We are the joint purchasing office for restaurants and canteens in our region's public buildings, and serving staff are hard to find.
By open tender we want a robot waiter: a simple human figure on wheels that carries one tray of dishes from the kitchen to the guests.

1. 120 robots a year for three years, at no more than 7,000 euros each, tooling included.
2. It carries our stainless tray: 430 x 290 mm over the rim and 20 deep, with a pan 392 x 262 at the rim and 376 x 246 at the floor. The tray lifts off for washing. Payload 10 kg; a 15 kg test load leaves no damage.
3. Tray rim 750 to 950 mm above the floor. Height about 1,500 mm. Mass at most 50 kg.
4. It passes a 650 mm gap and turns round in a 1,100 mm aisle.
5. At least 0.5 m/s without spilling soup, over 5 mm floor joints and 1 in 25 ramps, on wet-mopped floors. No tape, track or wire in the floor; small labels elsewhere are allowed.
6. Eight hours on one charge, 24 V, 45 W on average; recharged overnight.
7. It stops for people, furniture and steps. An emergency stop to EN ISO 13850 halts it within 300 mm without tipping it.
8. Switched off or run flat, it can be wheeled away by one person with at most 50 N.
9. Staff choose the table on the robot, and it speaks to guests.
10. Spills wipe off and stay out of the inside. Our technician changes the batteries in 15 minutes with hand tools. Drives, batteries and electrical parts are catalogue items to common mounting sizes.

The maker will be an equipment builder with sheet metal, machining, welding, plastics, painting and electronics assembly, and with outside suppliers for castings, mouldings, extrusions, springs, plating and rubber.

The designer's answer:

**A tray out in front**

The tray decides most of this robot. Ten kilograms sit well ahead of a narrow base that must stop quickly. The 15 kg test load, taken as 150 N, and the tray itself make 159 N at 270 mm ahead of the body's axis, so the figure must resist 43 N m.

I first ask whether the arms should move. Guests or staff lift the dishes off, so nothing requires it. Driven shoulders would each have to hold 14 N m whenever the tray is full, with motors and guarding that the price can't bear. The arms are fixed, and the only driven axes are the two wheels.

To turn round in the aisle, the robot must turn on the spot. A steered drive wheel needs a steering axis with its own gear and bearings; two driven wheels on the body's axis steer by their speeds alone. The hem is 550 mm across. The hands reach 436 mm ahead, and their outer corners sweep a radius of about 480 mm, a 960 mm circle.

**Keeping the rear castors down**

Four castors stand round the wheels. With six contacts, something must give at a floor joint. Sprung castors would let a 1.5 m figure nod and spill the soup, so the castors are rigid and the wheels are sprung. Each wheel hangs on a welded steel arm with two 56 N springs, moves 8 mm each way, and presses on the floor with 139 N.

Going ahead, the castors trail and the front pair touches 164 mm ahead of the axle. With 10 kg aboard I estimate 59 kg, centred 420 mm high and 132 mm behind that contact: 76 N m holding the robot back. The sprung wheels take 279 N x 0.164 m = 46 N m of it. The remaining 30 N m leaves about 93 N on the rear castors.

That makes the batteries ballast. Two 12 V, 20 Ah lead-acid blocks weigh 12.2 kg and stand behind the axle. A lithium pack of the same energy would weigh about 3 kg and cost more. It would take away 9.2 x 9.81 x 0.276 = 25 N m, and 15 N of braking would then lift the rear. Lead stays. The rear castor bridge is steel for the same reason, and under the nuts of each rear castor lies a 0.36 kg steel plate. The decks are aluminium: a steel bottom deck would weigh 4 kg more, and even without the two plates the robot would come to 52 kg.

The arm's pivot lies 52 mm above the floor and 108 ahead of the axle, so a horizontal force changes a tyre's load by 52/108 = 0.48 of itself. Braking unloads the sprung wheels and leaves more weight for the castors: the rear pair lifts at about 88 N.

**Wheels, motors and stopping**

Each 150 mm wheel has a 60 W servo motor and a 30:1 worm gearhead. An in-line motor would cross the middle of the base, where the batteries begin 21.5 mm behind the axle and the motor's half width is 28.5. The worm turns the motor forward, over the suspension pivot.

At 70% efficiency, 0.19 x 30 x 0.7 gives 4 N m a wheel, or 107 N together, and twice that briefly. At 64 kg gross, a 1 in 25 ramp takes 25 N, rolling about 20, and gaining 0.3 m/s² another 19. At 3,000 rpm the robot would reach 0.79 m/s; it cruises at 0.6. The wheel overhangs the gearhead, so its outer 6003 bearing carries 139 x 76/32 = 330 N from the floor, a small part of its rating.

A 6 mm edge takes an estimated 114 N with a full tray. The motors' peak is 213 N, and dry grip at a coefficient of 0.6 gives 235 N. At 0.3, on a wet floor, grip falls to about 98 N, and 5 mm takes about 101. So after a halt at a wet joint the robot backs off 0.15 m and takes a run. At 0.3 m/s its 59 kg have 2.7 J, and the missing 3 N over the 19 mm in which a castor climbs take 0.06 J.

The emergency stop opens the contactor's coil circuit. The drives lose power, and spring-applied brakes close on the motors. Each gives 0.04 x 30 / 0.075 = 16 N at the tyre, which worm friction raises to about 28. With 12 to 20 N of rolling drag that makes 68 to 76 N, under the 88; brakes of 0.06 N m would make 96 to 104 and lift the rear. On a ramp the same force acts, so the robot tips no sooner; it only rolls further. At 0.6 m/s its 59 kg have 10.6 J, which 68 N take up in 0.16 m, and the 45 N left down a 1 in 25 ramp in 0.24. The spinning rotors and worms hold about 1 J more, which counts as 1.8 because worm friction doesn't help to stop them: 12.4 J take 0.18 m on the level and 0.28 down the ramp. If the brakes need 0.05 s to close, another 0.03 m makes 0.31 there, too far. So down ramps, which the map marks, the robot goes at 0.5 m/s: 8.6 / 45 + 0.03 = 0.22 m. Astern with an empty tray the front pair lifts, but at 0.15 m/s the robot has 0.6 J, and tipping takes over 4. A held button feeds the brakes through a relay, so that a stopped robot can be wheeled away.

**A skeleton under a thin skin**

Injection tools for the two skirt halves might cost 120,000 euros, or 330 on each of 360 robots. Vacuum-formed ABS needs cheap one-sided tools. The skirt is 5 mm thick, the torso 4, arms and head 3. But only the outside is tooled, and the wall can come out 1.3 mm thin, so no shell carries the tray or locates anything by its inside. Laser-cut ribs and printed pads are set in a fixture and bedded in methacrylate paste.

The load runs through aluminium instead. A 38.1 mm square mast rises from the top deck to a shoulder beam. Bent 31.75 x 2.3 tubes plug into the beam and run down through the arms to the cuffs. At 22 N m the tube in an upper arm sees 22,000/1,462 = 15 MPa. Mast and tubes together tilt the test-loaded tray by less than 1 degree.

Printed rests line the forearms, carry the tray on ribs round the tubes, and close the recess against spills. Hands, pads, rests and the sensor mount are printed ABS; the neck is printed resin. At 120 a year none earns a mould. Ear caps, collar and eyes are turned, while mouth and crest are laser-cut acrylic.

In the chassis, decks, bridges, ballast plates and gussets are laser-cut plate. Posts are faced bar, and brackets and battery holder are bent sheet. Hubs, pins and spring seats are turned, the hubs also broached; the springs are coiled and the pivot blocks milled.

**Finding the table**

A camera in the crown reads ceiling labels. A depth camera under the tray sees the floor from 0.2 m ahead of the hem, and, between the hands, obstacles up to the tray. Six sonars watch the rear and flanks, and two floor sensors guard reversing. The touch screen in the back holds the map and the voice, and speakers sit in the ears.

Motor leads hang in loops that follow the suspension. The leads of the back's controls and of the head's lamps and speakers pass through two keyed plugs, and the two cameras unplug at the screen, so back and head come off. No cable enters an arm.

**Building and opening it**

Build goes upward: bottom deck, front castors, drives, rear castors, middle deck, batteries, top deck with mast, beam, head, arms, chest and back. The skirt halves slide on next, and hatch and tray come last. Six M4 screws open the sealed rear hatch; behind it a bar on two M5 screws holds the batteries.

**Check against the brief**

- Price: not costed; parts, work and tooling must be added up before release. Lead batteries, formed shells and fixed arms serve it.
- Tray: its pan has 1.1 mm a side between the rests' walls; whether the bent tubes keep to that has to be worked out. 10 kg: met; the arm tubes see 10 MPa, perhaps three times that at a bolt hole, and yield at about 240. 15 kg: to be tested; the stresses worked out above are low.
- Rim: met, 843 mm. Height: met, 1,500 mm.
- Mass: not shown. It is about 49 kg without leads, paint and bonding paste, which have 1 kg left and must be weighed before release.
- Gap and aisle: met, 550 and 960 mm.
- Speed: met, 0.6 m/s, and 0.5 down ramps. Ramp: met, 25 + 20 + 19 = 64 N of 107. Joints: to be tested; dry grip should do, and on a wet floor, where 5 mm takes about 101 N with a full tray and grip gives 98, the run should. Missed there from a standstill with no room to back off; that stays open, and needs larger front castors or tyres with more wet grip. Soup: to be tested.
- No floor track: met.
- 24 V: met. Eight hours: 480 Wh x 0.75 / 45 W = 8 h, with nothing spare for aged batteries, whose age at replacement is still to be set; this and the 45 W are to be tested. Overnight charge: met with an outside 4 A charger, which puts back 15 Ah in about four hours before the final top-up.
- Seeing obstacles: missed above the tray, where nothing looks; to be tested below it. There is no bumper either; contact is felt only when a drive stalls. Steps: to be tested; the depth camera looks for them ahead, and astern the floor sensors pass an edge 108 mm before the castors.
- Emergency stop: about 0.2 m, and as much down the ramp at 0.5 m/s, where 0.6 would take 0.31; to be tested. Conformity with the standard isn't shown: there is one contactor, and a welded contact would leave the drives live, so the circuit must be assessed. With the 15 kg test load, with 10 kg gathered toward the tray's front, or astern with an empty tray, one castor pair lifts for a moment. How far it tilts forward then, or with brakes above 0.048 N m, needs a sum before release.
- Wheeling away: about 26 N on the level and 45 N up the ramp with an empty tray, to be tested. The relay needs 17 V and is fed through the breaker, so missed for a battery below that or with the breaker open.
- Table choice and voice: screen and speakers are in the model; their software is still to be written and tried.
- Spills and the 15-minute battery change: to be tested.
- Catalogue parts: missed for the main control board, which is made for this robot; the rest has common mounting sizes, where motors have a NEMA 23 face and buttons fit 22 mm holes, but no types are chosen, and a motor with so weak a brake has yet to be found.

**Next**

The model that follows has none of this yet; all four hold up its release.

1. Add a depth camera in the face to look over the tray; dim the screen to save its 2 W. Its place between the eyes, its tilt, what the tray hides from it and its lead down the neck have to be worked out.
2. Put switching rubber edges on hands and hem, wired into the stop circuit. Their profile, the force at which they switch and a way for the hands' leads have to be worked out, as no cable enters an arm now.
3. Give the brakes a hand release that works without current. It needs motors with a release lever, and a pull that reaches both from outside the skirt and follows the suspension.
4. Replace the board with a catalogue controller. One with enough inputs has to be found, and its fixing, plugs and leads drawn anew.

design.py (build123d, millimetres) builds the pieces and their assembly, and ends with product, the parts list, where each made piece names the folder of its shop programs. Its other words: bodies: what moves as one, the first standing still; joins: how the copies of a body hold; joints: a tree, each at 0 in the pose drawn; loose: taken away before the rest moves; stops: copies that meet at the end of a range; couples: gears, screws, belts and cables; rolls: how it runs on the floor; springs: their two ends; cables: drawn only; order: each copy with the way it comes from, and how far; show: about six seconds of the product at work; along: threaded on before the wire is fixed; carries: the load of its use; yearly: how many are made in a year; spec: the ratings, loads, sizes and flows of such a product; drives: what moves each axis; tools: tool points with their payload; unit: two parts of one bought reducer or screw. Part 1 of 4:

FILE: design.py
"""Restaurant waiter robot: a rigid figure that carries one tray on a sprung two-wheel base. It faces -y, and its left is +x."""
import functools
import math
from bisect import bisect
from itertools import accumulate

from build123d import *


# ================================================================ sizes of the figure
SKIRT_WALL, TORSO_WALL, ARM_WALL, HEAD_WALL = 5, 4, 3, 3
DRAFT = 0.035  # the slope of shoulders, flanks and arms away from the parting
SEAM = 0.09  # each half shell stops so far short of its parting, for glue or for play
# Only a shell's outside is tooled, and its wall may come out 1.3 thinner than drawn. So no rib, pad or ledge is located by the inside: a fixture holds the shell by its outside
# and its trimmed rim, sets the piece from there, and a bed of methacrylate paste, which fills 0.1 to 3, takes up the rest
BOND = 0.15  # that bed at its thinnest
RIB_T, CAST_WALL = 8, 2.5  # ribs cut from ABS sheet, and the wall of the resin pieces

HEM_Z, SKIRT_TOP = 25, 824  # it ends just under the torso, so that each half slides off by itself
SKIRT_LINE = [(281, -5), (275, HEM_Z), (255, 120), (226, 222), (194, 290), (156, 362), (131, 432), (120, 505), (116, 590), (120, 680), (129, 750), (134, 785),
              (128, 805), (110, 814), (88, 818), (75, 821), (68, 827), (67, 833), (67, 854)]
SEAM_RIB_Z, SEAM_RIB_W = (90, 780), 8  # bonded in the front half, it lines up the rear one
HIP_Z, HIP_SCREW_ANGLES, HIP_INSERT = 785, (55, 125), (3, 6)  # two screws hold the rear half to the hip ring
HIP_FLAT = 2  # the ring stands back at the seams, where the formed wall is thickest
HATCH_W, HATCH_Z, HATCH_R, HATCH_GAP, HATCH_WALL = 200, (90, 415), 30, 1, 3  # the hatch for batteries, fuses and breaker
HATCH_LAP, SKIRT_LAP = 21, 10  # a ledge lies behind its gap all round, and leads spills out again at the foot
HATCH_SEAL, HATCH_SEAL_IN = (6, 3), 2  # foam tape on the ledge, so far in from the skirt's edge, squeezed by 28%
HATCH_SCREW_AT, HATCH_INSERT = ((65, 104), (87, 255), (55, 404)), (4, 6)  # x and z of three pairs of screws, inside the seal
HATCH_SLEEVE_D, HATCH_SLEEVE_FLANGE = 6, (10, 1)  # a nylon sleeve seals each screw's hole, and sets the hatch flush
SOCKET_X, SOCKET_Z, SOCKET_D, SOCKET_HOLE, SOCKET_L = 145, 255, 20, 20.5, 20  # the sealed charging socket, M20 x 1, beside the hatch
SOCKET_FLANGE, SOCKET_SNOUT, SOCKET_SEAL, SOCKET_SUNK, SOCKET_NUT_OFF = (32, 3), (21, 9), 2, 0.6, 0.35  # its seal and its nut lie on the curved wall
SOCKET_PEG_R, SOCKET_PEG_D, SOCKET_PEG_HOLE = 13, 2.8, 3  # a peg under its flange keeps it from turning
LOOM_X, LOOM_W, LOOM_TOP = 38, 24, 864  # the looms climb each side of the mast
# A depth camera of 100 x 75 degrees sits under the tray. Between the hands it sees the whole path, from the floor 0.2 m ahead of the hem up to the tray's rim
DEPTH_CAMERA, DEPTH_PITCH, DEPTH_AT, DEPTH_TILT = (60, 18, 12), 70, (-142, 808), 30  # the middle of its back, and how far it looks down
MOUNT_W, MOUNT_Y, MOUNT_Z, MOUNT_CHANNEL, MOUNT_INSERT = 84, -100, (795, 819), (801, 814), (3, 6)  # its mount is bonded on the hips
SENSOR_WAY, SENSOR_WAY_Z, TRAY_SENSOR, TRAY_SENSOR_Y = 14, 803, (8, 8), -134  # the leads' way into the skirt, and the sensor that sees the tray's rim
# Three pairs of ultrasonic sensors in the rear half: for tables astern, for feet behind the hem, and for the room that the hands sweep in a turn
SONAR_AT, SONAR_HOLE, SONAR_L = {"rear": (40, 520), "heel": (60, 58), "flank": (112, 600)}, 18, 18  # x and z

# Torso: height, half width, depth in front and behind, fullness in front and behind
TORSO_ROWS = [(826, 74, 74, 74, 2, 2, 0), (848, 89, 82, 88, 2, 2.1, 0), (874, 108, 91, 101, 2.1, 2.3, 0), (902, 127, 99, 111, 2.2, 2.6, 0), (945, 147, 108, 118, 2.3, 2.9, 0),
              (1005, 162, 116, 121, 2.4, 3.1, 0), (1056, 172, 117, 121, 2.5, 3.1, 0), (1100, 177, 106, 115, 2.7, 3.1, 0.2), (1130, 177, 88, 96, 2.9, 3.1, 0.65),
              (1146, 174, 71, 74, 3, 3.1, 0.95), (1151, 160, 63, 64, 2.9, 2.9, 1), (1152, 120, 59, 59, 2.5, 2.5, 1), (1152, 72, 56, 56, 2.1, 2.1, 1), (1154, 53, 52, 52, 2, 2, 0.6),
              (1161, 50, 50, 50, 2, 2, 0)]
RIDGE_H, RIDGE_FROM, RIDGE_TO = 20, 100, 126  # the raised shoulders
# Half an armhole, as a chain of arcs through depth and height
ARMHOLE = [(0, 957), (12, 963), (17, 970), (26, 990), (33.5, 1020), (39.5, 1060), (38.5, 1100), (32, 1120), (23, 1132), (13.5, 1138), (0, 1140)]
ARMHOLE_X, ARMHOLE_FRONT = 135, 0.98  # it is a little narrower in the chest
PANEL_T, PANEL_BLEND = 3, 12  # the back is flat for the controls, and spot-faced to this wall behind each
FLANK_RIB_Z, SHOULDER_RIB_X, SHOULDER_RIB_Z, LAP_PLAY = (845, 945), (62, 150), 1138, 0.3  # four ribs are bonded in the chest, and line up the back

# Arm, from the shoulder to the cuff: y and z of the centre, lean of the section, reach inward and outward, depth in front and behind
ARM_X, CUFF_Y = 198, -318
ARM_ROWS = [(0, 1142, 0, 0.5, 0.5, 1, 1, 2), (0, 1138, 0, 28, 14, 18, 18, 2), (0, 1126, 0, 41, 28, 32, 32, 2), (0, 1102, 0, 46, 43, 43, 43, 2), (0, 1060, 0, 47, 48, 47, 47, 2),
            (0, 1000, 0, 47, 46, 46, 46, 2), (0, 925, 0, 46, 41, 43, 43, 2), (-2, 872, 4, 50, 44, 46, 46, 2), (-8, 834, 18, 54, 48, 52, 50, 2),
            (-28, 806, 40, 54, 50, 57, 54, 2.2), (-66, 797, 64, 53, 51, 49, 56, 2.5), (-122, 796, 90, 52, 52, 44, 52, 3), (-200, 797, 90, 52, 55, 43, 52, 3.2),
            (CUFF_Y, 798, 90, 51, 59, 42, 54, 3.2)]
UPPER_RIB_ROW, FORE_RIB_ROW, RIB_FLAT, RIB_BOND = ARM_ROWS[6], ARM_ROWS[11], 7, 0.22
CORE_WINDOW, CORE_WINDOW_Z = (40, 50, 15), 1079  # the core enters the arm here
REBATE_Y, REST_Z = (-404, -135), 816  # the tray lies sunk in forearms and hands
REBATE_Z = REST_Z - BOND
REST_X, REST_END, REST_WALL, REST_RIB_Y = 148, -360, 2, (-204, CUFF_Y + RIB_T / 2)  # a rest closes each forearm under the tray, and lies on two ribs
REST_RIB_EASE = 0.1  # their inner lands stand back, where the forearm narrows toward the cuff
HAND_X, HAND_Z, HAND_R, HAND_TOP, HAND_TIP_Y, HAND_NOSE, HAND_EDGE = 194, 814, 48, 840, -436, 70, 6
CUFF_T, HAND_WALL, HAND_BOSS, HAND_INSERT = 3, 4, 12, (4, 8)
HAND_SCREWS = [(175, y) for y in (-332, -350)]  # a hand hangs under the end of its rest, and is changed by these
TRAY, TRAY_PAN, TRAY_Y, TRAY_Z, TRAY_T = (430, 290, 20), (392, 262), -270, 823, 0.8

# Head, from the middle out to the spigot under an ear pod: x, height of the centre
HEAD_Z, HEAD_R, EAR_Z = 1365, 133, 1351
HEAD_ROWS = [(0, HEAD_Z, HEAD_R), (30, HEAD_Z, 131), (60, 1364, 123), (90, 1362, 110), (112, 1360, 97), (124, 1357, 88), (130, 1353, 82), (132, EAR_Z, 76), (132.5, EAR_Z, 70),
             (134, EAR_Z, 65), (137, EAR_Z, 62.5), (144, EAR_Z, 62)]
CROWN_TILT, CROWN_FROM, CROWN_GAP = 25, 92, 1  # the crown parts on a plane that dips to the brow
LEDGE, LEDGE_T = (78, 104), 6.5  # the ring that carries the crown
CROWN_SCREW_X, CROWN_SCREW_ANGLE, CROWN_PILOT, CAMERA_WINDOW = 55, -10, 2.3, 22
CREST_W, CREST_T, CREST_ANGLE, CREST_R = (25, 34), 2, 90, HEAD_R + 0.05  # it widens from the brow to the rear
EAR_D, EAR_FROM, EAR_TO, EAR_TAPER, EAR_EDGE = 150, 132.4, 162, 4, 9
EAR_H = EAR_TO - EAR_FROM
EAR_CAP_D, EAR_CAP_H, EAR_CAP_EDGE = 66, 12, 2
GRILLE_HOLE, GRILLE_RINGS, GRILLE_T = 3, ((6, 6), (12, 12), (18, 18)), 2  # sound holes in an ear cap: radius and count
EYE_D, EYE_X, EYE_RIM, EYE_H = 27, 54, 1, 2.5
EYE_HOLE, EYE_PLAY, EYE_STEM, EYE_SUNK, LAMP_HOLE = 25, 0.2, 8, 0.25, 5.1
MOUTH_W, MOUTH_H, MOUTH_LIP, MOUTH_T, MOUTH_ANGLE = 34, 14, 7, 2, 126  # the angle counts forward from the top of the head
NECK_D, NECK_Z, NECK_FLARE, NECK_FLARE_Z = 100, 1162, 9, (1222, 1239)
NECK_HOLE, NECK_TOP, NECK_HUB = 90, 1256, 60
COLLAR_Z, COLLAR_H, COLLAR_D, COLLAR_BORE = 1172, 30, 104, 100.2

# ================================================================ sizes of the chassis
THIN, SHEET, STOUT, PLATE, DECK_T, FOOT_T = 1.52, 3.04, 3.42, 4.76, 6.35, 9.53  # stock gauges
CLEAR, FITTED = {3: 3.4, 4: 4.5, 5: 5.5, 6: 6.6, 8: 9}, 6.1  # clearance holes, ISO 273 medium; an M6 that keeps a tube from turning is a close fit
CLINCH = {5: (6.4, 8.7, 2)}  # self-clinching nuts: shank, body, height
TAP_DRILL, RUN_OUT, BREAK = {3: 2.5, 4: 3.3, 5: 4.2, 6: 5, 8: 6.8}, 4, 0.5  # tap drills, how far they go past a blind thread, and the usual chamfer
# The rear bridge and its ballast plates are steel. With 10 kg on the tray the centre of mass is 420 high and 132 behind the front castors' contact, and gives 76 N m
# The sprung wheels take 46 N m of that. The rest leaves 93 N on the rear castors, which lift at 88 N of braking; brakes and rolling drag give 68 to 76 N
DECK_Z, DECK_R, MIDDLE_R, TOP_R = 29, 262, 212, 168
POST_D, POST_THREAD, LOWER_POST_L, UPPER_POST_L, TOMMY_HOLE = 15.875, 16, 170, 88, 5  # a bar in the cross hole holds a post against its screws
LOWER_POST_AT, UPPER_POST_AT = (180, 90), (104, 112)
DECK_TOP = DECK_Z + DECK_T
MIDDLE_Z = DECK_TOP + LOWER_POST_L
MIDDLE_TOP = MIDDLE_Z + DECK_T
TOP_Z = MIDDLE_TOP + UPPER_POST_L
TOP_TOP = TOP_Z + DECK_T
FRONT_SCREW_ANGLES, REAR_SCREW_ANGLES, SKIRT_SCREW_Z = (185, 355), (5, 90, 175), 58  # the skirt is screwed on from outside, at its seams and its rear
SKIRT_BRACKET_R, SKIRT_BRACKET_W, SKIRT_BRACKET_TOP, SKIRT_SLOT, SKIRT_PLAY = 244, 20, 70, 4, 0.25  # each bracket slides in a slot to meet the formed wall
TAPE_SENSOR_HOLES = [(-30, -105), (30, -105)]  # spare threads for a floor-tape sensor
CLIFF_AT = (100, 222)  # two sensors look down through the deck: going astern, they pass a step 108 before the castors

WHEEL_D, WHEEL_W, WHEEL_X, HUB_D, HUB_RIM, HUB_L, HUB_BOSS = 150, 40, 180, 120, 6, 22, 2
HUB_HOLES, HUB_HOLE_D, HUB_HOLE_R, HUB_LEAD_IN, END_WASHER_D = 6, 24, 36, 0.3, 26
AXLE_Z, SHAFT_D, SHAFT_FIT = WHEEL_D / 2, 15, 0.02  # wheel shaft 15 h7 in an H7 bore
KEY, KEY_SEAT, KEY_WAY = (16, 5, 5), 3, 2.3  # DIN 6885 A key, and its depths in shaft and hub
DRIVE_X, GEARHEAD_W, GEARHEAD_PILOT, GEARHEAD_PITCH, RATIO = 120, 60, 32, 49.5, 30  # four M5 on a 70 circle
WORM_Z, MOTOR_Y, MOTOR_L, BRAKE_L, ENCODER_L = 27, 48, 59, 20, 14
MOTOR_SQUARE, MOTOR_PITCH, MOTOR_PILOT, MOTOR_D, MOTOR_SHAFT, MOTOR_FLANGE = 57, 47.14, 38.1, 55, 8, 5  # NEMA 23 face
ENCODER_FROM, GLAND_R = MOTOR_L + BRAKE_L, MOTOR_D / 2 + 4
MOTOR_LEADS = (45, MOTOR_L + BRAKE_L / 2, ENCODER_FROM + ENCODER_L / 2)  # glands of the phase, brake and encoder leads, from the motor's face
JOURNAL_D, BEARING_D, BEARING_W, BEARING_X, SEAL_D, SEAL_W, SEAL_X = 17, 35, 10, 11, 28, 7, 25  # two 6003-2RS and two lip seals
HUB_X = WHEEL_X - WHEEL_W / 2 - HUB_BOSS
WHEEL_SLOT = (WHEEL_X - WHEEL_W / 2 - 5, WHEEL_X + WHEEL_W / 2 + HUB_L + 4)  # a wheel slides off its shaft inside the deck's slot, and lifts out

PIVOT_Y, PIVOT_Z, SWING = -108, 52, 4.25  # so many degrees each way are 8 at the wheel; the pivot lies low, so that a tyre keeps its load going astern
SWING_INSIDE, SWING_NOSE, SWING_WEB, SWING_BELLY, SWING_CHIN, SWING_TAB = GEARHEAD_W + 0.3, 13, (-50, 45), (-70, -42), 32, 30
SWING_OUTSIDE = SWING_INSIDE + 2 * STOUT
PIN_D, PIN_FIT, PIN_HEAD, CLIP_GROOVE = 10, 0.04, (16, 3), (8, 1.1)  # the groove takes a DIN 6799 clip
BUSH_D, BUSH_PRESS, BUSH_L, BUSH_FLANGE, END_FLOAT = 12, 0.04, 10, (18, 1), 0.6
BLOCK, BLOCK_PITCH, BLOCK_THREAD = (SWING_INSIDE - 2 * BUSH_FLANGE[1] - END_FLOAT, 44.45, 31.75), 36, 15
BLOCK_NOSE, BLOCK_HOLE_Y = 12, 20  # the block reaches so far ahead of its bore, and its screws and dowels stand so far behind it
DOWEL, DOWEL_PITCH, DOWEL_IN, DOWEL_TIGHT, DOWEL_SLIP = (4, 12), 16, 7, 3.98, 4.03  # a round dowel places each block, and a diamond pin aims it and its wheel within 0.1 degree
DIAMOND_LAND, DIAMOND_ANGLE = 0.8, 60  # its two lands, and the angle between their flanks: the holes' distances may differ by 0.09
SPRING_Y, SPRING_D, SPRING_WIRE, SPRING_COILS, SPRING_FREE, SPRING_FITTED = 32, 24, 2.3, 7, 67, 53  # 4 N/mm and 56 N each; with its arm's weight a wheel bears 139 N
SEAT_FLANGE, SEAT_SPIGOT, SEAT_LEAD_IN = (28, 3), (18, 10), 1.5
WEB_Z = MIDDLE_Z - SPRING_FITTED - 2 * SEAT_FLANGE[1]
BUFFER_D, BUFFER_H, BUFFER_POST_D, BUFFER_POST_L, DROOP_Y = 20, 20, 19.05, 30, -50  # bump and droop stops
DROOP_X = DRIVE_X - (SWING_INSIDE + STOUT) / 2
DROOP_Z = PIVOT_Z - (DROOP_Y + 5 - PIVOT_Y) * math.tan(math.radians(SWING))

CASTOR_D, CASTOR_W, CASTOR_H, CASTOR_TRAIL, CASTOR_PLATE, CASTOR_PITCH = 75, 25, 100, 24, 60, 48  # apparatus castors to EN 12530
FRONT_CASTOR_AT, REAR_CASTOR_AT, CASTOR_NOTCH = (70, -188), (146, 138), 130  # as far under the tray as the hem allows, and beside the batteries
BRIDGE_T, FRONT_BRIDGE_R, REAR_BRIDGE_R = 7.94, 248, 242  # each pair hangs under a plate on posts
FRONT_BRIDGE_Y, FRONT_BRIDGE_W, FRONT_BRIDGE_POST_AT, NOSE_POST_Y = (-228, -152), 340, (156, -168), -215
REAR_BRIDGE_Y, REAR_BRIDGE_BAY, REAR_BRIDGE_POST_AT = 80, (210, 209, 25), ((212, 92), (30, 225))  # its bay for the batteries: width, rear edge, corner
BRIDGE_POST_L, BRIDGE_TOP = CASTOR_H - DECK_TOP, CASTOR_H + BRIDGE_T
REAR_POST_L = MIDDLE_Z - BRIDGE_TOP
BALLAST_T, BALLAST_FROM = DECK_T, (112, 102)  # a steel plate under each rear castor's nuts; its inner front corner clears the hatch's ledge and the posts

BATTERY, BATTERY_X, BATTERY_Y, TERMINAL_AT = (77, 181, 167), 38.5, 112, (24, 78)  # 12 V 20 Ah blocks; they stand behind the axle and balance the tray
HOLDER_INSIDE, HOLDER_H, HOLDER_SCREWS, LINER = (158, 185), 30, (116, 208), (70, 20, 3)  # foam liners take up the batteries' tolerance, squeezed by 33%
BATTERY_SLOT, BATTERY_SLOT_Y, BAR, BAR_Y, BAR_SCREW_X, PAD = 164, BATTERY_Y - 94, (204, 25), 136, 92, (150, 25, 12)  # the foam pad is squeezed by 35%
BATTERY_TOP = DECK_TOP + THIN + BATTERY[2]
TERMINAL, TERMINAL_SUNK, LINK_FUSE, LINK_FUSE_PITCH, LINK_FUSE_EAR = (12, 10), 14, (52, 22, 20), 64, 3.5  # a fuse on the bar lies between the two blocks
BOOT_BORE = 11.6  # a terminal stretches its rubber boot by 3%

DRIVER, DRIVER_X, DRIVER_PITCH = (60, 94, 33), 162, 104
CONVERTER, CONVERTER_AT, CONVERTER_PITCH, RELAY_Y = (46, 40, 22), (45, -135), 56, -35  # the relay that opens the brakes has the same case
RAIL_Y, RAIL_L, RAIL_PITCH, MODULE_W, TERMINAL_W, MODULE_L, ENTRY_Z = 95, 132, 118, 17.5, 8.2, 80, (16, 31)  # top-hat rail 35 x 7.5, EN 60715
BUSHING_HOLE, MIDDLE_WAY, POWER_WAY, SIGNAL_WAY = 25, (150, 95), (84, 66), (88, -60)  # cable ways through the decks
BOARD, BOARD_Y, BOARD_RAISE = (130, 80, 1.6), -102, 10
BOARD_POSTS = [(x, s * y) for x, y in ((-60, 35), (0, 21), (60, 35)) for s in (1, -1)]
PLUG_PITCH, PLUG_ROW, PLUG_END, PLUG_H = 15, 32, 58, 7  # JST plugs along the board's edges
JST = {"XH": (2.5, PLUG_H), "XA": (2.5, 7.6), "PH": (2, 6), "VH": (3.96, 10.9)}  # pitch and height of each series
FRONT_PLUGS = ["right driver", "charger", "battery", "tray", "supply", "left driver"]
REAR_PLUGS = ["right rear", "coil", "stop", "program", "screen", "eyes", "left rear"]
END_PLUGS = {f"{side} {name}": (s * PLUG_END, y) for s, side in ((1, "left"), (-1, "right")) for name, y in (("flank", -3), ("heel", 10), ("cliff", 23))}
PLUGS = {name: ((k - (len(row) - 1) / 2) * PLUG_PITCH, y) for row, y in ((FRONT_PLUGS, -PLUG_ROW), (REAR_PLUGS, PLUG_ROW)) for k, name in enumerate(row)} | END_PLUGS
# Plugs are alike only where their pins are: all others differ in series or in their number of ways
PLUG_SERIES = dict.fromkeys(PLUGS, "XH") | dict.fromkeys(("eyes", "screen", "left driver", "right driver"), "PH") | {"supply": "VH", "stop": "XA"}

# ================================================================ sizes of the frame inside the figure
MAST, MAST_WALL, MAST_FOOT, FOOT_PITCH = 38.1, 3.175, 100, 76
BEAM_Z, BEAM_L, BEAM_WALL = 1085, 220, 4.76
MAST_TOP = BEAM_Z - MAST / 2
TUBE_D, TUBE_WALL, TUBE_HOLE, SOCKET_SPARE = 31.75, 2.3, 32, 4  # arm cores and neck tube; mast and beam are drilled out for them, and so much deeper
CORE_FROM, CORE_BEND, CORE_Z, CORE_END = 38, 70, 782, CUFF_Y + 0.5
CORE_BOLTS, MAST_BOLTS = (55, 90), (1030, 960)
FRAME_BOLTS = [*((x, BEAM_Z) for x in (0, *CORE_BOLTS, *(-x for x in CORE_BOLTS))), *((0, z) for z in MAST_BOLTS)]
PLATE_FOOT, PLATE_Y, STANDOFF_L = 920, MAST / 2 + PLATE, 60
CHEST_SCREW_X, CHEST_SCREW_Z, PAD_W = 45, (1030, 940), 20
CHEST_SHIM = (6, 12, 1)  # DIN 988 rings behind the pads: 0.5 more or less closes the seam with the back
CHEST_SCREWS = [(s * CHEST_SCREW_X, z) for z in CHEST_SCREW_Z for s in (1, -1)]
BACK_SCREWS = [(s * x, z) for x, z in ((116, 1052), (72, 935)) for s in (1, -1)]
PAD_Y, BACK_Y = -PLATE_Y - STANDOFF_L - CHEST_SHIM[2], PLATE_Y + STANDOFF_L + PANEL_T
SLEEVE_D, SLEEVE_FLANGE = 8, (14, 1)  # a sleeve takes each screw's squeeze off the back
SCREEN, SCREEN_BOX, SCREEN_Z, SCREEN_STUDS = (212, 136, 6), (182, 116, 24), 1030, (200, 90)  # 8 inch touch screen
STOP_X, POWER_X, BUTTON_Z, RELEASE_Z, BUTTON_HOLE, BUTTON_SEAT = 30, -30, 922, 886, 22.3, 34  # the brake release lies under the power switch; holes to IEC 60947-5-1
LOOM_PLUG_X, LOOM_PLUG_Z, BACK_WAYS, HEAD_WAYS = 64, 975, 16, 6  # the back and the head each have one keyed plug in the back plate
WAY_PITCH, LOOM_PLUG_H, LOOM_SOCKET_L, LOOM_FLANGE, LOOM_GRIP = 4.2, 12, 16, 2, 10  # two rows of contacts
NECK_TUBE_Z, CAMERA, CAMERA_PITCH = (1010, 1452), (38, 38, 20), 48
NECK_TUBE_LOOSE = 7  # the tube's lower bolt hole takes up the mast's sawn length
MAST_SOCKET, BEAM_SOCKET = MAST_TOP - NECK_TUBE_Z[0] + SOCKET_SPARE, BEAM_L / 2 - CORE_FROM + SOCKET_SPARE
LENS, LENS_HOLE = (14, 27), 16  # the camera looks out through the top of the crest
NECK_PIN, NECK_PIN_HOLE, NECK_PIN_Z = (5, 50), 5.1, COLLAR_Z + COLLAR_H / 2
SPEAKER_D, SPEAKER_OPENING, EAR_CAP_SPIGOT, EAR_HOLE = 57, 50, 4, 57.3

SIDES = (1, -1)
LOW, HIGH = (Align.CENTER, Align.CENTER, Align.MIN), (Align.CENTER, Align.CENTER, Align.MAX)
UP, DOWN, AHEAD, BEHIND = (0, 0, 1), (0, 0, -1), (0, -1, 0), (0, 1, 0)
CROWN_AT = Location((0, 0, HEAD_Z), (CROWN_TILT, 0, 0))


# ================================================================ sculpted shapes
def eased(rows, steps, measure):
    """Rows on smooth curves that pass through the given ones and never overshoot them, so many to each span."""
    spans = [math.dist([a[k] for k in measure], [b[k] for k in measure]) for a, b in zip(rows, rows[1:])]
    rates = [[(v - u) / h for u, v in zip(a, b)] for a, b, h in zip(rows, rows[1:], spans)]
    slopes = [rates[0], *([2 * p * q / (p + q) if p * q > 0 else 0 for p, q in zip(a, b)] for a, b in zip(rates, rates[1:])), rates[-1]]
    return [[(1 + 2 * t) * (1 - t) ** 2 * a + t * (1 - t) ** 2 * h * p + t * t * (3 - 2 * t) * b + t * t * (t - 1) * h * q for a, b, p, q in zip(rows[k], rows[k + 1], slopes[k], slopes[k + 1])]
            for k, h in enumerate(spans) for t in (i / steps for i in range(steps))] + [list(rows[-1])]


def row_at(rows, column, value):
    """The row between two others at which a rising column has this value."""
    k = bisect([r[column] for r in rows], value)
    a, b = rows[k - 1], rows[k]
    return [u + (v - u) * (value - a[column]) / (b[column] - a[column]) for u, v in zip(a, b)]


def evenly(arches, step):
    """Arches at even steps: a loft through uneven sections bulges."""
    run = [0, *accumulate(sum((q - p).length for p, q in zip(a, b)) / len(a) for a, b in zip(arches, arches[1:]))]
    count = round(run[-1] / step)
    spots = [run[-1] * k / count for k in range(count + 1)]
    spans = [min(bisect(run, s), len(run) - 1) for s in spots]
    return [[p + (q - p) * ((s - run[i - 1]) / (run[i] - run[i - 1])) for p, q in zip(arches[i - 1], arches[i])] for s, i in zip(spots, spans)]


def half_oval(count, fullness):
    """Points across half a unit oval, from 1 to -1. Its fullness at each angle is 2 for a circle, 4 for nearly a square."""
    ways = [(math.cos(math.pi * k / count), math.sin(math.pi * k / count)) for k in range(count + 1)]
    return [(c * r, s * r) for c, s in ways for r in [(abs(c) ** fullness(c) + abs(s) ** fullness(c)) ** (-1 / fullness(c))]]


@functools.cache
def skirt_line(depth):
    """Radius and height along the skirt, so far under its skin."""
    line = [Vector(r, z) for r, z in eased(SKIRT_LINE, 8, (0, 1))]
    ways = [(b - a).normalized() for a, b in zip(line, line[1:])]
    return [(p.X - depth * t.Y, p.Y + depth * t.X) for p, a, b in zip(line, [ways[0], *ways], [*ways, ways[-1]]) for t in [(a + b).normalized()]]


def on_skirt(x, z, depth=0):
    """The plane that touches the rear of the skirt at this place."""
    (below, _), (r, _), (above, _) = (row_at(skirt_line(depth), 1, z + dz) for dz in (-5, 0, 5))
    out = Vector(x, math.sqrt(r * r - x * x)) / r
    return Plane(out * r + Vector(0, 0, z), x_dir=(-out.Y, out.X, 0), z_dir=out + Vector(0, 0, (below - above) / 10))


def skirt_body(outer, inner=None):
    """All round the skirt, what lies between two of its lines, or within one."""
    with BuildPart() as body:
        with BuildSketch(Plane.XZ):
            with BuildLine():
                show = Spline(*outer)
                back = Spline(*inner) if inner else Line((0, (show @ 0).Y), (0, (show @ 1).Y))
                Line(show @ 0, back @ 0)
                Line(show @ 1, back @ 1)
            make_face()
        revolve(axis=Axis.Z)
    return body.part


def torso_arches(side):
    """Sections of the chest (side -1) or the back (1), from the waist to the neck."""
    def ridge(x):
        t = min(max((abs(x) - RIDGE_FROM) / (RIDGE_TO - RIDGE_FROM), 0), 1)
        return RIDGE_H * t * t * (3 - 2 * t)

    def flattened(y):
        return y if y < BACK_Y - PANEL_BLEND else BACK_Y - max(BACK_Y + PANEL_BLEND - y, 0) ** 2 / (4 * PANEL_BLEND)

    def arch(z, half, depth, fullness, share):
        return [Vector(u * (half - DRAFT * v * (1 - v) * depth), flattened(side * (SEAM + v * depth)), z + share * (ridge(half * u) - DRAFT * v * depth)) for u, v in half_oval(40, lambda c: fullness)]

    return [(arch(z, half, back, n_back, share) if side > 0 else arch(z, half, front, n_front, share)[::-1]) for z, half, front, back, n_front, n_back, share in eased(TORSO_ROWS, 16, (0, 1, 2))]


@functools.cache
def head_rows():
    return eased([(-x, z, r) for x, z, r in HEAD_ROWS[:0:-1]] + HEAD_ROWS, 16, (0, 2))


def head_way(angle):
    """The direction so many degrees forward from the top of the head."""
    return Vector(0, -math.sin(math.radians(angle)), math.cos(math.radians(angle)))


def head_arches(angle, seam=0):
    """Sections, from ear to ear, of the half of the head that looks along head_way(angle)."""
    return [[Vector(x, 0, z) + head_way(angle) * (seam + (r - seam) * v) + head_way(angle - 90) * r * u for u, v in half_oval(12, lambda c: 2)] for x, z, r in head_rows()]


def crown_arches():
    """The same round the crown, in the crown's own frame."""
    return [[Plane(CROWN_AT).to_local_coords(p) for p in arch] for arch in head_arches(CROWN_TILT)]


def on_head(x, angle):
    """The plane that touches the head at this place."""
    before, here, after = (Vector(u, 0, z) + head_way(angle) * r for u, z, r in (row_at(head_rows(), 0, x + dx) for dx in (-4, 0, 4)))
    return Plane(here, x_dir=after - before, z_dir=(after - before).cross(head_way(angle - 90)))


def arm_oval(row, side, depth=0):
    """Half a section of the arm, so far under its skin: outward and forward of its centre."""
    inward, outward, front, back, n = row[3:]
    reach = (outward if side > 0 else inward) - depth
    return [(side * (SEAM + v * reach), u * ((front if u > 0 else back) - depth - DRAFT * v * (1 - v) * reach)) for u, v in half_oval(16, lambda c: n if c > 0 else 2)]


def arm_arches(side):
    """Sections of the outer (side 1) or inner (-1) half of the left arm, from the shoulder to the cuff."""
    return [[Vector(ARM_X + u, row[0], row[1]) + head_way(90 - row[2]) * v for u, v in arm_oval(row, side)][::-side] for row in eased(ARM_ROWS, 16, (0, 1, 4))]


def arm_row(y):
    """The forearm's row at this place."""
    return row_at(eased(ARM_ROWS, 16, (0, 1, 4))[::-1], 0, y)


def arm_section(row, depth):
    """A whole section of the arm as a sketch."""
    with BuildSketch() as section:
        with BuildLine():
            Spline(*arm_oval(row, 1, depth), *arm_oval(row, -1, depth)[-2:0:-1], periodic=True)
        make_face()
    return section.sketch


def sunk(arches, depth, pull):
    """The same arches, so far under the skin. The first and the last stay in their planes."""
    out = []
    for k, arch in enumerate(arches):
        before, after = arches[max(k - 1, 0)], arches[min(k + 1, len(arches) - 1)]
        along = [pull, *(b - a for a, b in zip(arch, arch[2:])), -pull]
        normals = [t.cross(b - a).normalized() for t, a, b in zip(along, before, after)]
        if k in (0, len(arches) - 1):
            square = (arch[len(arch) // 2] - arch[0]).cross(arch[-1] - arch[0])
            if (arch[-1] - arch[0]).length < 5:  # a closed top
                normals = [Vector(UP)] * len(arch)
            else:
                flat = [n - square * (n.dot(square) / square.dot(square)) for n in normals]
                normals = [n / n.dot(n) for n in flat]
        out.append([p - n * depth for p, n in zip(arch, normals)])
    return out


def lofted(arches, pull):
    """A face through arches that leave their parting along the pull. Close sections at each end hold it straight there."""
    between = lambda a, b: [[p + (q - p) * (k / 9) for p, q in zip(a, b)] for k in range(1, 9)]
    arches = [arches[0], *between(*arches[:2]), *arches[1:-1], *between(*arches[-2:]), arches[-1]]
    curves = [Edge.make_spline(a, [pull * (a[1] - a[0]).dot(pull), pull * (a[-1] - a[-2]).dot(pull)], parameters=list(range(len(a))), scale=False) for a in arches]
    return Shell.make_loft([Wire([c]) for c in curves]).face()


def skin(arches, pull, depth):
    """The smooth face so far under the skin, and its four edges: at the first arch, along one rim, at the last arch, along the other rim."""
    pull = Vector(pull)
    arches = sunk(evenly(arches, 4.5), depth, pull)
    face = Face.make_surface_from_array_of_points(arches, tol=0.02, min_deg=3) if pull.X else lofted(arches, pull)  # an arm turns a corner, and is faired through its points
    k, i = len(arches) // 2, len(arches[0]) // 2
    return face, [min(face.edges(), key=lambda e: e.distance_to(p)) for p in (arches[0][i], arches[k][0], arches[-1][i], arches[k][-1])]


def closed(faces):
    solid = Solid(Shell(faces))
    return solid.fix() if solid.volume < 0 else solid


def half_shell(arches, pull, outer, inner):
    """The wall between two depths under the skin."""
    (show, edges), (back, others) = skin(arches, pull, outer), skin(arches, pull, inner)
    return closed([show, back, *(Face.make_surface_from_curves(a, b) for a, b in zip(edges, others))])


def half_room(arches, pull, depth):
    """All that lies deeper than so far under the skin, down to the parting."""
    face, (first, rim, last, other) = skin(arches, pull, depth)
    chords = [Edge.make_line(e @ 0, e @ 1) for e in (first, last)]
    return closed([face, Face(Wire([first, chords[0]])), Face(Wire([last, chords[1]])), Face(Wire([rim, chords[0], other, chords[1]]))])


# ================================================================ plain shapes and places
def at(point, way=UP, across=None):
    """A place whose z points this way."""
    return Location(Plane(point, x_dir=across, z_dir=way))


def corners(x, y):
    return [(x, y), (-x, y), (-x, -y), (x, -y)]


def pair(x, y):
    return [(x, y), (-x, y)]


def grid(size, y=0):
    """The corners of a rectangle of this size about (0, y)."""
    return [(u, y + v) for u, v in corners(size[0] / 2, size[1] / 2)]


def bent(points, t):
    """Section of a sheet that lies left of this line, bent at each corner to an inside radius of one thickness."""
    line = [Vector(p) for p in points]
    normals = [(b - a).normalized().rotate(Axis.Z, 90) for a, b in zip(line, line[1:])]
    mitres = [(a + b) / (1 + a.dot(b)) for a, b in zip([normals[0], *normals], [*normals, normals[-1]])]
    with BuildSketch() as section:
        Polygon(*line, *[p + m * t for p, m in zip(line, mitres)][::-1], align=None)
        for p, m, a, b in zip(line[1:], mitres[1:], normals, normals[1:]):
            inner, outer = (p + m * t, p) if a.cross(b).Z > 0 else (p, p + m * t)
            fillet(section.vertices().sort_by_distance(inner)[0], t)
            fillet(section.vertices().sort_by_distance(outer)[0], 2 * t)
    return section.sketch


def pierce(d, places):
    """Round holes in the sketch that is being drawn."""
    with Locations(*places):
        Circle(d / 2, mode=Mode.SUBTRACT)


def bore(d, depth, places):
    """Holes into the part that is being built, from each place against its z."""
    with Locations(*places):
        Cylinder(d / 2, depth, align=HIGH, mode=Mode.SUBTRACT)


def through(d, reach, places):
    """Holes through a wall of the part that is being built, so far to each side of each place."""
    with Locations(*places):
        Cylinder(d / 2, 2 * reach, mode=Mode.SUBTRACT)


def blind_hole(d, depth, places):
    """Drilled holes, with the drill's point."""
    bore(d, depth, places)
    with Locations(*places), Locations((0, 0, -depth)):
        Cone(0, d / 2, 0.3 * d, align=HIGH, mode=Mode.SUBTRACT)


def blind_thread(d, depth, places):
    """Blind tapped holes: the thread, and under it the tap drill's run-out."""
    bore(d, depth, places)
    blind_hole(TAP_DRILL[d], depth + RUN_OUT, places)


def rims(part, radius):
    return part.edges().filter_by(GeomType.CIRCLE).filter_by(lambda e: abs(e.radius - radius) < 1e-3)


# ================================================================ skirt
def skirt_half(side):
    with BuildPart() as half:
        add(skirt_body(skirt_line(0), skirt_line(SKIRT_WALL)), rotation=(0, 0, -90 * side))
        with Locations((0, side * (SEAM + DECK_R), HEM_Z)):
            Box(3 * DECK_R, 2 * DECK_R, SKIRT_TOP - HEM_Z, align=LOW, mode=Mode.INTERSECT)
    return half.part


def hatch_outline(gap):
    with BuildSketch() as outline:
        with Locations((0, sum(HATCH_Z) / 2)):
            RectangleRounded(HATCH_W - 2 * gap, HATCH_Z[1] - HATCH_Z[0] - 2 * gap, HATCH_R - gap)
    return outline.sketch


HATCH_SCREWS = [on_skirt(s * x, z) for x, z in HATCH_SCREW_AT for s in SIDES]
HIP_R, HIP_RING_R = row_at(SKIRT_LINE, 1, HIP_Z)[0], row_at(skirt_line(SKIRT_WALL + BOND), 1, HIP_Z + RIB_T / 2)[0]
SKIRT_SEAT = Plane(Rot(0, 0, -90) * on_skirt(0, SKIRT_SCREW_Z).location)  # where a screw at the left seam would bear
SKIRT_LEG = SKIRT_SEAT.offset(-SKIRT_WALL - SKIRT_PLAY)
SENSOR_HOLE = Rot(0, 0, 180) * on_skirt(0, SENSOR_WAY_Z).location
SONARS = [on_skirt(s * x, z) for x, z in SONAR_AT.values() for s in SIDES]
SOCKET_SEAT, SOCKET_PEG = on_skirt(SOCKET_X, SOCKET_Z), Pos(0, SOCKET_PEG_R)
DEPTH_SEAT = Plane((0, *DEPTH_AT), x_dir=(1, 0, 0), z_dir=head_way(90 + DEPTH_TILT))
DEPTH_SCREWS = [DEPTH_SEAT.location * Pos(p) for p in pair(DEPTH_PITCH / 2, 0)]


def hip_screws(r, z=HIP_Z):
    return [Rot(0, 0, a) * at((r, 0, z), (1, 0, 0)) for a in HIP_SCREW_ANGLES]


def round_skirt(angles, plane=SKIRT_SEAT):
    return [Rot(0, 0, a) * plane.location for a in angles]


def make_skirt_front():
    with BuildPart() as front:
        add(skirt_half(-1))
        through(CLEAR[6], 10, round_skirt(FRONT_SCREW_ANGLES))  # a size over for M5, to take up the forming's shrinkage
        through(SENSOR_WAY, 10, [SENSOR_HOLE])
    return front.part


def make_skirt_rear():
    with BuildPart() as rear:
        add(skirt_half(1))
        extrude(Plane.XZ * hatch_outline(0), amount=-2 * DECK_R, mode=Mode.SUBTRACT)
        through(CLEAR[3], 10, hip_screws(HIP_R))
        through(CLEAR[6], 10, round_skirt(REAR_SCREW_ANGLES))
        through(SONAR_HOLE, 10, SONARS)
        through(SOCKET_HOLE, 10, [SOCKET_SEAT])
        through(SOCKET_PEG_HOLE, 10, [SOCKET_SEAT.location * SOCKET_PEG])
    return rear.part


def flare(outer, inner):
    """All round the skirt's flare, what lies between two depths under its skin."""
    return skirt_body(*([p for p in skirt_line(depth) if p[1] < HATCH_Z[1] + 3 * HATCH_R] for depth in (outer, inner)))


def make_hatch():
    with BuildPart() as hatch:
        add(flare(0, HATCH_WALL))
        extrude(Plane.XZ * hatch_outline(HATCH_GAP), amount=-2 * DECK_R, mode=Mode.INTERSECT)
        through(CLEAR[HATCH_SLEEVE_D], 10, HATCH_SCREWS)
    return hatch.part


def make_hatch_ledge():
    """It is bonded behind the skirt's opening with an unbroken bead, and carries the hatch's seal and screws."""
    with BuildPart() as ledge:
        add(flare(SKIRT_WALL + BOND, SKIRT_WALL + BOND + LEDGE_T))
        with BuildSketch(Plane.XZ):
            with Locations((0, sum(HATCH_Z) / 2)):
                Rectangle(HATCH_W + 2 * SKIRT_LAP, HATCH_Z[1] - HATCH_Z[0] + 2 * SKIRT_LAP)
        extrude(amount=-2 * DECK_R, mode=Mode.INTERSECT)
        extrude(Plane.XZ * hatch_outline(HATCH_LAP), amount=-2 * DECK_R, mode=Mode.SUBTRACT)
        bore(HATCH_INSERT[0] + 1, SKIRT_WALL + LEDGE_T + 2, HATCH_SCREWS)
    return ledge.part


def make_hatch_seal():
    """Bought on the roll; its ends meet at the foot."""
    with BuildPart() as seal:
        add(flare(SKIRT_WALL + BOND - HATCH_SEAL[1], SKIRT_WALL + BOND))
        extrude(Plane.XZ * hatch_outline(HATCH_SEAL_IN), amount=-2 * DECK_R, mode=Mode.INTERSECT)
        extrude(Plane.XZ * hatch_outline(HATCH_SEAL_IN + HATCH_SEAL[0]), amount=-2 * DECK_R, mode=Mode.SUBTRACT)
    return seal.part


def strip(outer, inner):
    """A rib between two lines."""
    with BuildPart() as rib:
        with BuildSketch():
            with BuildLine():
                Line(outer[0], inner[0])
                Spline(*outer)
                Spline(*inner)
                Line(outer[-1], inner[-1])
            make_face()
        extrude(amount=RIB_T, dir=UP)
    return rib.part


def make_seam_rib():
    outer, inner = ([p for p in skirt_line(SKIRT_WALL + BOND + w) if SEAM_RIB_Z[0] < p[1] < SEAM_RIB_Z[1]] for w in (0, SEAM_RIB_W))
    return strip(outer, inner)


def hip_ring_blank():
    with BuildPart() as ring:
        with BuildSketch() as plan:
            Circle(HIP_RING_R)
            Rectangle(MAST + 0.6, MAST + 0.6, mode=Mode.SUBTRACT)
            with Locations((0, -LOOM_W / 2)):
                Rectangle(2 * LOOM_X + LOOM_W, 2 * HIP_R, align=(Align.CENTER, Align.MIN), mode=Mode.SUBTRACT)
            fillet(plan.vertices().filter_by(lambda v: -MAST / 2 < v.Y and 1 < abs(v.X) < HIP_RING_R - 1), 3)
            Rectangle(2 * (HIP_RING_R - HIP_FLAT), 2 * HIP_R, mode=Mode.INTERSECT)
        extrude(amount=RIB_T / 2, both=True)
    return ring.part


def make_hip_ring():
    """It is bonded in the skirt's front half, and open at the rear, so that it slides past the looms onto the mast."""
    with BuildPart() as ring:
        add(hip_ring_blank())
        blind_hole(HIP_INSERT[0] + 1, HIP_INSERT[1] + 2, hip_screws(HIP_RING_R, 0))
    return ring.part


def make_skirt_bracket():
    """Its origin is on the deck, in the middle of its slot; the leg lies along the inside of the skirt."""
    leg = Plane(Pos(-SKIRT_BRACKET_R, 0, -DECK_TOP) * SKIRT_LEG.location)
    low, high = ((leg.origin.X - (z - leg.origin.Z) * leg.z_dir.Z / leg.z_dir.X, z) for z in (0, SKIRT_BRACKET_TOP - DECK_TOP))
    with BuildPart() as bracket:
        extrude(Plane.XZ * bent([(-12, 0), low, high], SHEET), amount=SKIRT_BRACKET_W / 2, both=True)
        with BuildSketch():
            SlotCenterToCenter(SKIRT_SLOT, CLEAR[5])
        extrude(amount=SHEET, mode=Mode.SUBTRACT)
        through(CLINCH[5][0], 5, [leg])
    return bracket.part


def make_sensor_mount():
    """A wedge that lies on the hips, under the tray. The depth camera closes the channel for the leads."""
    face = [(DEPTH_AT[0] - (z - DEPTH_AT[1]) * math.tan(math.radians(DEPTH_TILT)), z) for z in MOUNT_Z]
    with BuildPart() as mount:
        with BuildSketch(Plane.YZ):
            Polygon(*((MOUNT_Y, z) for z in MOUNT_Z), *face[::-1], align=None)
        extrude(amount=MOUNT_W / 2, both=True)
        add(skirt_body([p for p in skirt_line(-BOND) if p[1] > HIP_Z - 10]), mode=Mode.SUBTRACT)
        with Locations((0, DEPTH_AT[0], MOUNT_CHANNEL[0])):
            Box(SENSOR_WAY, MOUNT_W, MOUNT_CHANNEL[1] - MOUNT_CHANNEL[0], align=LOW, mode=Mode.SUBTRACT)
        bore(TRAY_SENSOR[0] + 0.2, TRAY_SENSOR[1], [(0, TRAY_SENSOR_Y, MOUNT_Z[1])])
        bore(MOUNT_INSERT[0] + 1, MOUNT_INSERT[1] + 2, DEPTH_SCREWS)
    return mount.part


# ================================================================ torso
def armhole(side):
    """The notch for an arm in the chest (side -1) or the back (1), seen from the left."""
    points = [(y if side > 0 else -ARMHOLE_FRONT * y, z) for y, z in ARMHOLE]
    with BuildSketch() as notch:
        with BuildLine():
            for k in range(0, len(points) - 1, 2):
                ThreePointArc(*points[k:k + 3])
            Polyline(points[-1], (-side * 20, points[-1][1]), (-side * 20, points[0][1]), points[0])
        make_face()
    return notch.sketch


def torso_half(side):
    with BuildPart() as half:
        add(half_shell(torso_arches(side), (0, side, 0), 0, TORSO_WALL))
        for hand in SIDES:
            extrude(Plane.YZ.offset(hand * ARMHOLE_X) * armhole(side), amount=ARM_X, dir=(hand, 0, 0), mode=Mode.SUBTRACT)
    return half.part


def make_chest():
    return torso_half(-1)


SCREEN_NUTS = grid(SCREEN_STUDS, SCREEN_Z)
BUTTONS = [(STOP_X, BUTTON_Z), (POWER_X, BUTTON_Z), (POWER_X, RELEASE_Z)]
PANEL_HOLES = [(SLEEVE_D + 0.2, 16, BACK_SCREWS), (CLEAR[3], 11, SCREEN_NUTS), (BUTTON_HOLE, BUTTON_SEAT, BUTTONS)]  # hole, spot face, places


def screen_window():
    with BuildSketch() as window:
        with Locations((0, SCREEN_Z)):
            RectangleRounded(SCREEN_BOX[0] + 1, SCREEN_BOX[1] + 1, 6)
    return window.sketch


def make_back():
    with BuildPart() as back:
        add(torso_half(1))
        extrude(Plane.XZ * screen_window(), amount=-2 * BACK_Y, mode=Mode.SUBTRACT)
        for hole, seat, places in PANEL_HOLES:
            inside = [at((x, BACK_Y - PANEL_T, z), BEHIND) for x, z in places]
            through(hole, 10, inside)
            bore(seat, 5, inside)
    return back.part


def torso_seam(depth):
    """x and z along the left seam, from the waist over the shoulder to the neck, so far under the skin."""
    return [(arch[-1].X, arch[-1].Z) for arch in sunk(evenly(torso_arches(-1), 4.5), depth, Vector(AHEAD))]


def make_flank_rib():
    outer, inner = ([p for p in torso_seam(TORSO_WALL + LAP_PLAY + w) if FLANK_RIB_Z[0] < p[1] < FLANK_RIB_Z[1]] for w in (0, SEAM_RIB_W))
    return strip(outer, inner)


def make_shoulder_rib():
    top = [p for p in torso_seam(TORSO_WALL + LAP_PLAY) if p[1] > SHOULDER_RIB_Z and SHOULDER_RIB_X[0] < p[0] < SHOULDER_RIB_X[1]]
    with BuildPart() as rib:
        with BuildSketch():
            with BuildLine():
                Spline(*top)
                Polyline(top[0], (top[0][0], SHOULDER_RIB_Z), (top[-1][0], SHOULDER_RIB_Z), top[-1])
            make_face()
        extrude(amount=RIB_T, dir=UP)
    return rib.part


@functools.cache
def chest_room():
    return half_room(torso_arches(-1), AHEAD, TORSO_WALL + BOND)


def pad_place(z):
    return at((0, PAD_Y, z), AHEAD, (1, 0, 0))


def chest_pad(z):
    """A bar that is bonded inside the chest, with a flat back for two standoffs. While it cures, it is screwed to a bridge that lies across the chest's rim."""
    with BuildPart() as pad:
        with BuildSketch():
            SlotCenterToCenter(2 * CHEST_SCREW_X, PAD_W)
        extrude(amount=STANDOFF_L)
        add(Plane(pad_place(z)).to_local_coords(chest_room()), mode=Mode.INTERSECT)
        bore(7, 12, [at((x, y, 0), DOWN) for x, y in pair(CHEST_SCREW_X, 0)])  # for M6 inserts
    return pad.part


def make_upper_pad():
    return chest_pad(CHEST_SCREW_Z[0])


def make_lower_pad():
    return chest_pad(CHEST_SCREW_Z[1])


# ================================================================ arms
def mirrored(left):
    with BuildPart() as right:
        add(left)
        mirror(about=Plane.YZ, mode=Mode.REPLACE)
    return right.part


def core_window():
    with BuildSketch() as window:
        with Locations((0, CORE_WINDOW_Z)):
            RectangleRounded(*CORE_WINDOW)
    return window.sketch


@functools.cache
def make_left_arm_outer():
    with BuildPart() as outer:
        add(half_shell(arm_arches(1), (1, 0, 0), 0, ARM_WALL))
    return outer.part


@functools.cache
def make_left_arm_inner():
    with BuildPart() as inner:
        add(half_shell(arm_arches(-1), (-1, 0, 0), 0, ARM_WALL))
        extrude(Plane.YZ * core_window(), amount=2 * ARM_X, mode=Mode.SUBTRACT)
        with Locations((ARM_X, REBATE_Y[1], REBATE_Z)):  # rebate for the tray
            Box(ARM_X, -CUFF_Y, 2 * TRAY[2], align=(Align.CENTER, Align.MAX, Align.MIN), mode=Mode.SUBTRACT)
    return inner.part


def make_right_arm_outer():
    return mirrored(make_left_arm_outer())


def make_right_arm_inner():
    return mirrored(make_left_arm_inner())

def rib_outline(row):
    """Four lands are bedded on the shell, while a jig holds the core and both halves. Four flats clear the wall where it is thickest and thinnest."""
    inward, outward, front, back = row[3:7]
    with BuildSketch() as outline:
        add(arm_section(row, ARM_WALL + RIB_BOND))
        with Locations(((outward - inward) / 2, (front - back) / 2)):
            Rectangle(inward + outward - 2 * RIB_FLAT, front + back - 2 * RIB_FLAT, mode=Mode.INTERSECT)
    return outline.sketch


def make_upper_rib():
    """It is pushed onto the core from the front."""
    with BuildPart() as rib:
        with BuildSketch():
            add(rib_outline(UPPER_RIB_ROW))
            with Locations((0, -TUBE_HOLE)):
                SlotCenterToCenter(2 * TUBE_HOLE, TUBE_HOLE, rotation=90, mode=Mode.SUBTRACT)
        extrude(amount=RIB_T / 2, both=True)
    return rib.part


def make_fore_rib():
    with BuildPart() as rib:
        with BuildSketch():
            add(rib_outline(FORE_RIB_ROW))
            pierce(TUBE_HOLE, [(0, CORE_Z - FORE_RIB_ROW[1])])
        extrude(amount=RIB_T / 2, both=True)
    return rib.part


def stepped_rib(y):
    """A rib in the forearm, whose step carries the rest on the core."""
    row = arm_row(y + RIB_T / 2)
    row[3] -= REST_RIB_EASE
    with BuildPart() as rib:
        with BuildSketch():
            with Locations((0, row[1] - CORE_Z)):
                add(rib_outline(row))
            pierce(TUBE_HOLE, [(0, 0)])
            with Locations((0, REST_Z - CORE_Z)):
                Rectangle(ARM_X, HAND_R, align=(Align.MAX, Align.MIN), mode=Mode.SUBTRACT)
        extrude(amount=RIB_T / 2, both=True)
    return rib.part


def make_rest_rib():
    return stepped_rib(REST_RIB_Y[0])


def make_cuff_rib():
    return stepped_rib(REST_RIB_Y[1])


@functools.cache
def make_left_rest():
    """The tray's seat. Its floor and two walls close the forearm's rebate, so that a cloth wipes it, and its end carries the hand."""
    side, rear, row = ARM_X - SEAM, REBATE_Y[1] - BOND, arm_row(REBATE_Y[1])
    corner = (Align.MAX, Align.MAX, Align.MIN)
    with BuildPart() as rest:
        with BuildSketch(Plane.XZ.offset(-rear)):  # rear wall, shaped like the forearm
            with Locations((ARM_X, row[1])):
                add(arm_section(row, 2 * BOND))
            with Locations((side, REST_Z)):
                Rectangle(side - REST_X, HAND_R, align=corner[1:], mode=Mode.INTERSECT)
        extrude(amount=REST_WALL)
        with Locations((side, rear, REST_Z)):
            Box(side - REST_X, rear - REST_END, TRAY_Z - REST_Z, align=corner)
            Box(REST_WALL, rear - CUFF_Y, HAND_TOP - REST_Z, align=corner)
        fillet(rest.edges().filter_by(Axis.Z).group_by(Axis.Y)[0], 4)
        with Locations(*((x, y, TRAY_Z) for x, y in HAND_SCREWS)):
            CounterSinkHole(CLEAR[4] / 2, SUNK_HEAD[0] / 2 + 0.1, counter_sink_angle=90)
    return rest.part


def make_right_rest():
    return mirrored(make_left_rest())


def mitten(depth):
    """The left hand without its cuff, so far under its skin."""
    start, r = CUFF_Y - SEAM, HAND_R - depth
    with BuildPart() as body:
        with BuildSketch(Plane((HAND_X, 0, HAND_Z), x_dir=AHEAD, z_dir=(-1, 0, 0))):
            with Locations((-HAND_TIP_Y - HAND_NOSE, 0)):
                Ellipse(HAND_NOSE - depth, r)
            with Locations((-start, 0)):
                Rectangle(start - HAND_TIP_Y - HAND_NOSE, r, align=(Align.MIN, Align.MIN))
                Rectangle(start - HAND_TIP_Y + 1, r + 1, align=(Align.MIN, Align.MIN), mode=Mode.INTERSECT)
        revolve(axis=Axis((HAND_X, 0, HAND_Z), AHEAD))
        split(bisect_by=Plane.XY.offset(HAND_Z), keep=Keep.BOTTOM)
        extrude(body.faces().sort_by(Axis.Z)[-1], amount=HAND_TOP - depth - HAND_Z)
        fillet(body.edges().group_by(Axis.Z)[-1].filter_by(lambda e: e.center().Y < start - 1), HAND_EDGE - depth)
    return body.part


def tray_rebate(grown):
    return Solid.make_box(ARM_X - SEAM + grown, -REBATE_Y[0], TRAY_Z, Plane((0, REBATE_Y[0] - grown, REST_Z - grown)))


@functools.cache
def make_left_hand():
    """It is open toward the forearm, and its cuff bears on the cuff rib and the shells."""
    cuff, (x, y) = ARM_ROWS[-1], HAND_SCREWS[-1]
    with BuildPart() as hand:
        add(mitten(0))
        with BuildSketch(Plane.XZ.shift_origin((ARM_X, 0, cuff[1])).offset(SEAM - CUFF_Y)):  # cuff
            add(arm_section(cuff, 0.2))
        extrude(amount=CUFF_T)
        add(tray_rebate(0), mode=Mode.SUBTRACT)
        add(mitten(HAND_WALL) - tray_rebate(HAND_WALL), mode=Mode.SUBTRACT)
        with Locations((x, CUFF_Y - SEAM, REST_Z)):  # boss for two inserts
            Box(HAND_BOSS, CUFF_Y - y + HAND_BOSS / 2, HAND_BOSS, align=(Align.CENTER, Align.MAX, Align.MAX))
        bore(HAND_INSERT[0] + 1, HAND_INSERT[1] + 2, [(*p, REST_Z) for p in HAND_SCREWS])
    return hand.part


def make_right_hand():
    return mirrored(make_left_hand())


# ================================================================ head and neck
EYES = [on_head(s * EYE_X, 90) for s in SIDES]
CROWN_SCREWS = [on_head(s * CROWN_SCREW_X, CROWN_SCREW_ANGLE) for s in SIDES]


def in_crown(planes):
    return [CROWN_AT.inverse() * p.location for p in planes]


def head_half(side):
    with BuildPart() as half:
        add(half_shell(head_arches(-90 * side, SEAM), (0, side, 0), 0, HEAD_WALL))
        with Locations(CROWN_AT * Pos(0, 0, CROWN_FROM)):
            Box(3 * HEAD_R, 3 * HEAD_R, HEAD_R, align=LOW, mode=Mode.SUBTRACT)
        bore(NECK_HOLE, HEAD_R, [at((0, 0, HEAD_Z - HEAD_R / 2), UP, (0, -side, 0))])
    return half.part


def make_face_shell():
    with BuildPart() as face:
        add(head_half(-1))
        through(EYE_HOLE, 10, EYES)
    return face.part


def make_skull():
    return head_half(1)


def make_crown():
    with BuildPart() as crown:
        add(half_shell(crown_arches(), UP, 0, HEAD_WALL))
        with Locations((0, 0, CROWN_FROM + CROWN_GAP)):
            Box(3 * HEAD_R, 3 * HEAD_R, HEAD_R, align=LOW, mode=Mode.INTERSECT)
        through(CLEAR[3], 10, in_crown(CROWN_SCREWS))
        through(CAMERA_WINDOW, 10, in_crown([on_head(0, 0)]))
    return crown.part


def make_crown_ledge():
    with BuildPart() as ledge:
        add(half_shell(crown_arches(), UP, HEAD_WALL + BOND, HEAD_WALL + BOND + LEDGE_T))
        with Locations((0, 0, LEDGE[0])):
            Box(3 * HEAD_R, 3 * HEAD_R, LEDGE[1] - LEDGE[0], align=LOW, mode=Mode.INTERSECT)
        through(CROWN_PILOT, 12, in_crown(CROWN_SCREWS))  # pilots for tapping screws
    return ledge.part


def make_crest():
    (brow, rear), reach = (w / 2 for w in CREST_W), (CREST_R + CREST_T + SEAM) * math.sin(math.radians(CREST_ANGLE / 2))
    with BuildPart() as crest:
        with BuildSketch(Plane.XZ.rotated((CREST_ANGLE / 2, 0, 0))):
            with Locations((0, CREST_R)):
                Rectangle(2 * CREST_W[1], CREST_T, align=(Align.CENTER, Align.MIN))
        revolve(axis=Axis((0, 0, 0), (-1, 0, 0)), revolution_arc=CREST_ANGLE)
        with BuildSketch():  # its taper
            Polygon((-brow, -reach), (brow, -reach), (rear, reach), (-rear, reach), align=None)
        extrude(amount=2 * CREST_R, mode=Mode.INTERSECT)
        through(LENS_HOLE, 10, in_crown([on_head(0, 0)]))
    return crest.part


def ear_body(depth, below=0):
    """An ear pod so far under its skin, standing on z = 0."""
    h, slope = EAR_H - depth, math.tan(math.radians(EAR_TAPER))
    with BuildPart() as body:
        with Locations((0, 0, -below)):
            Cone(EAR_D / 2 - depth + below * slope, EAR_D / 2 - depth - h * slope, h + below, align=LOW)
        fillet(body.edges().sort_by(Axis.Z)[-1], EAR_EDGE - depth)
    return body.part


def make_ear_pod():
    with BuildPart() as pod:
        add(ear_body(0))
        add(ear_body(HEAD_WALL, 1), mode=Mode.SUBTRACT)
        Hole(EAR_HOLE / 2)
    return pod.part


def grille_holes():
    return [(r * math.cos(2 * math.pi * k / n), r * math.sin(2 * math.pi * k / n)) for r, n in GRILLE_RINGS for k in range(n)]
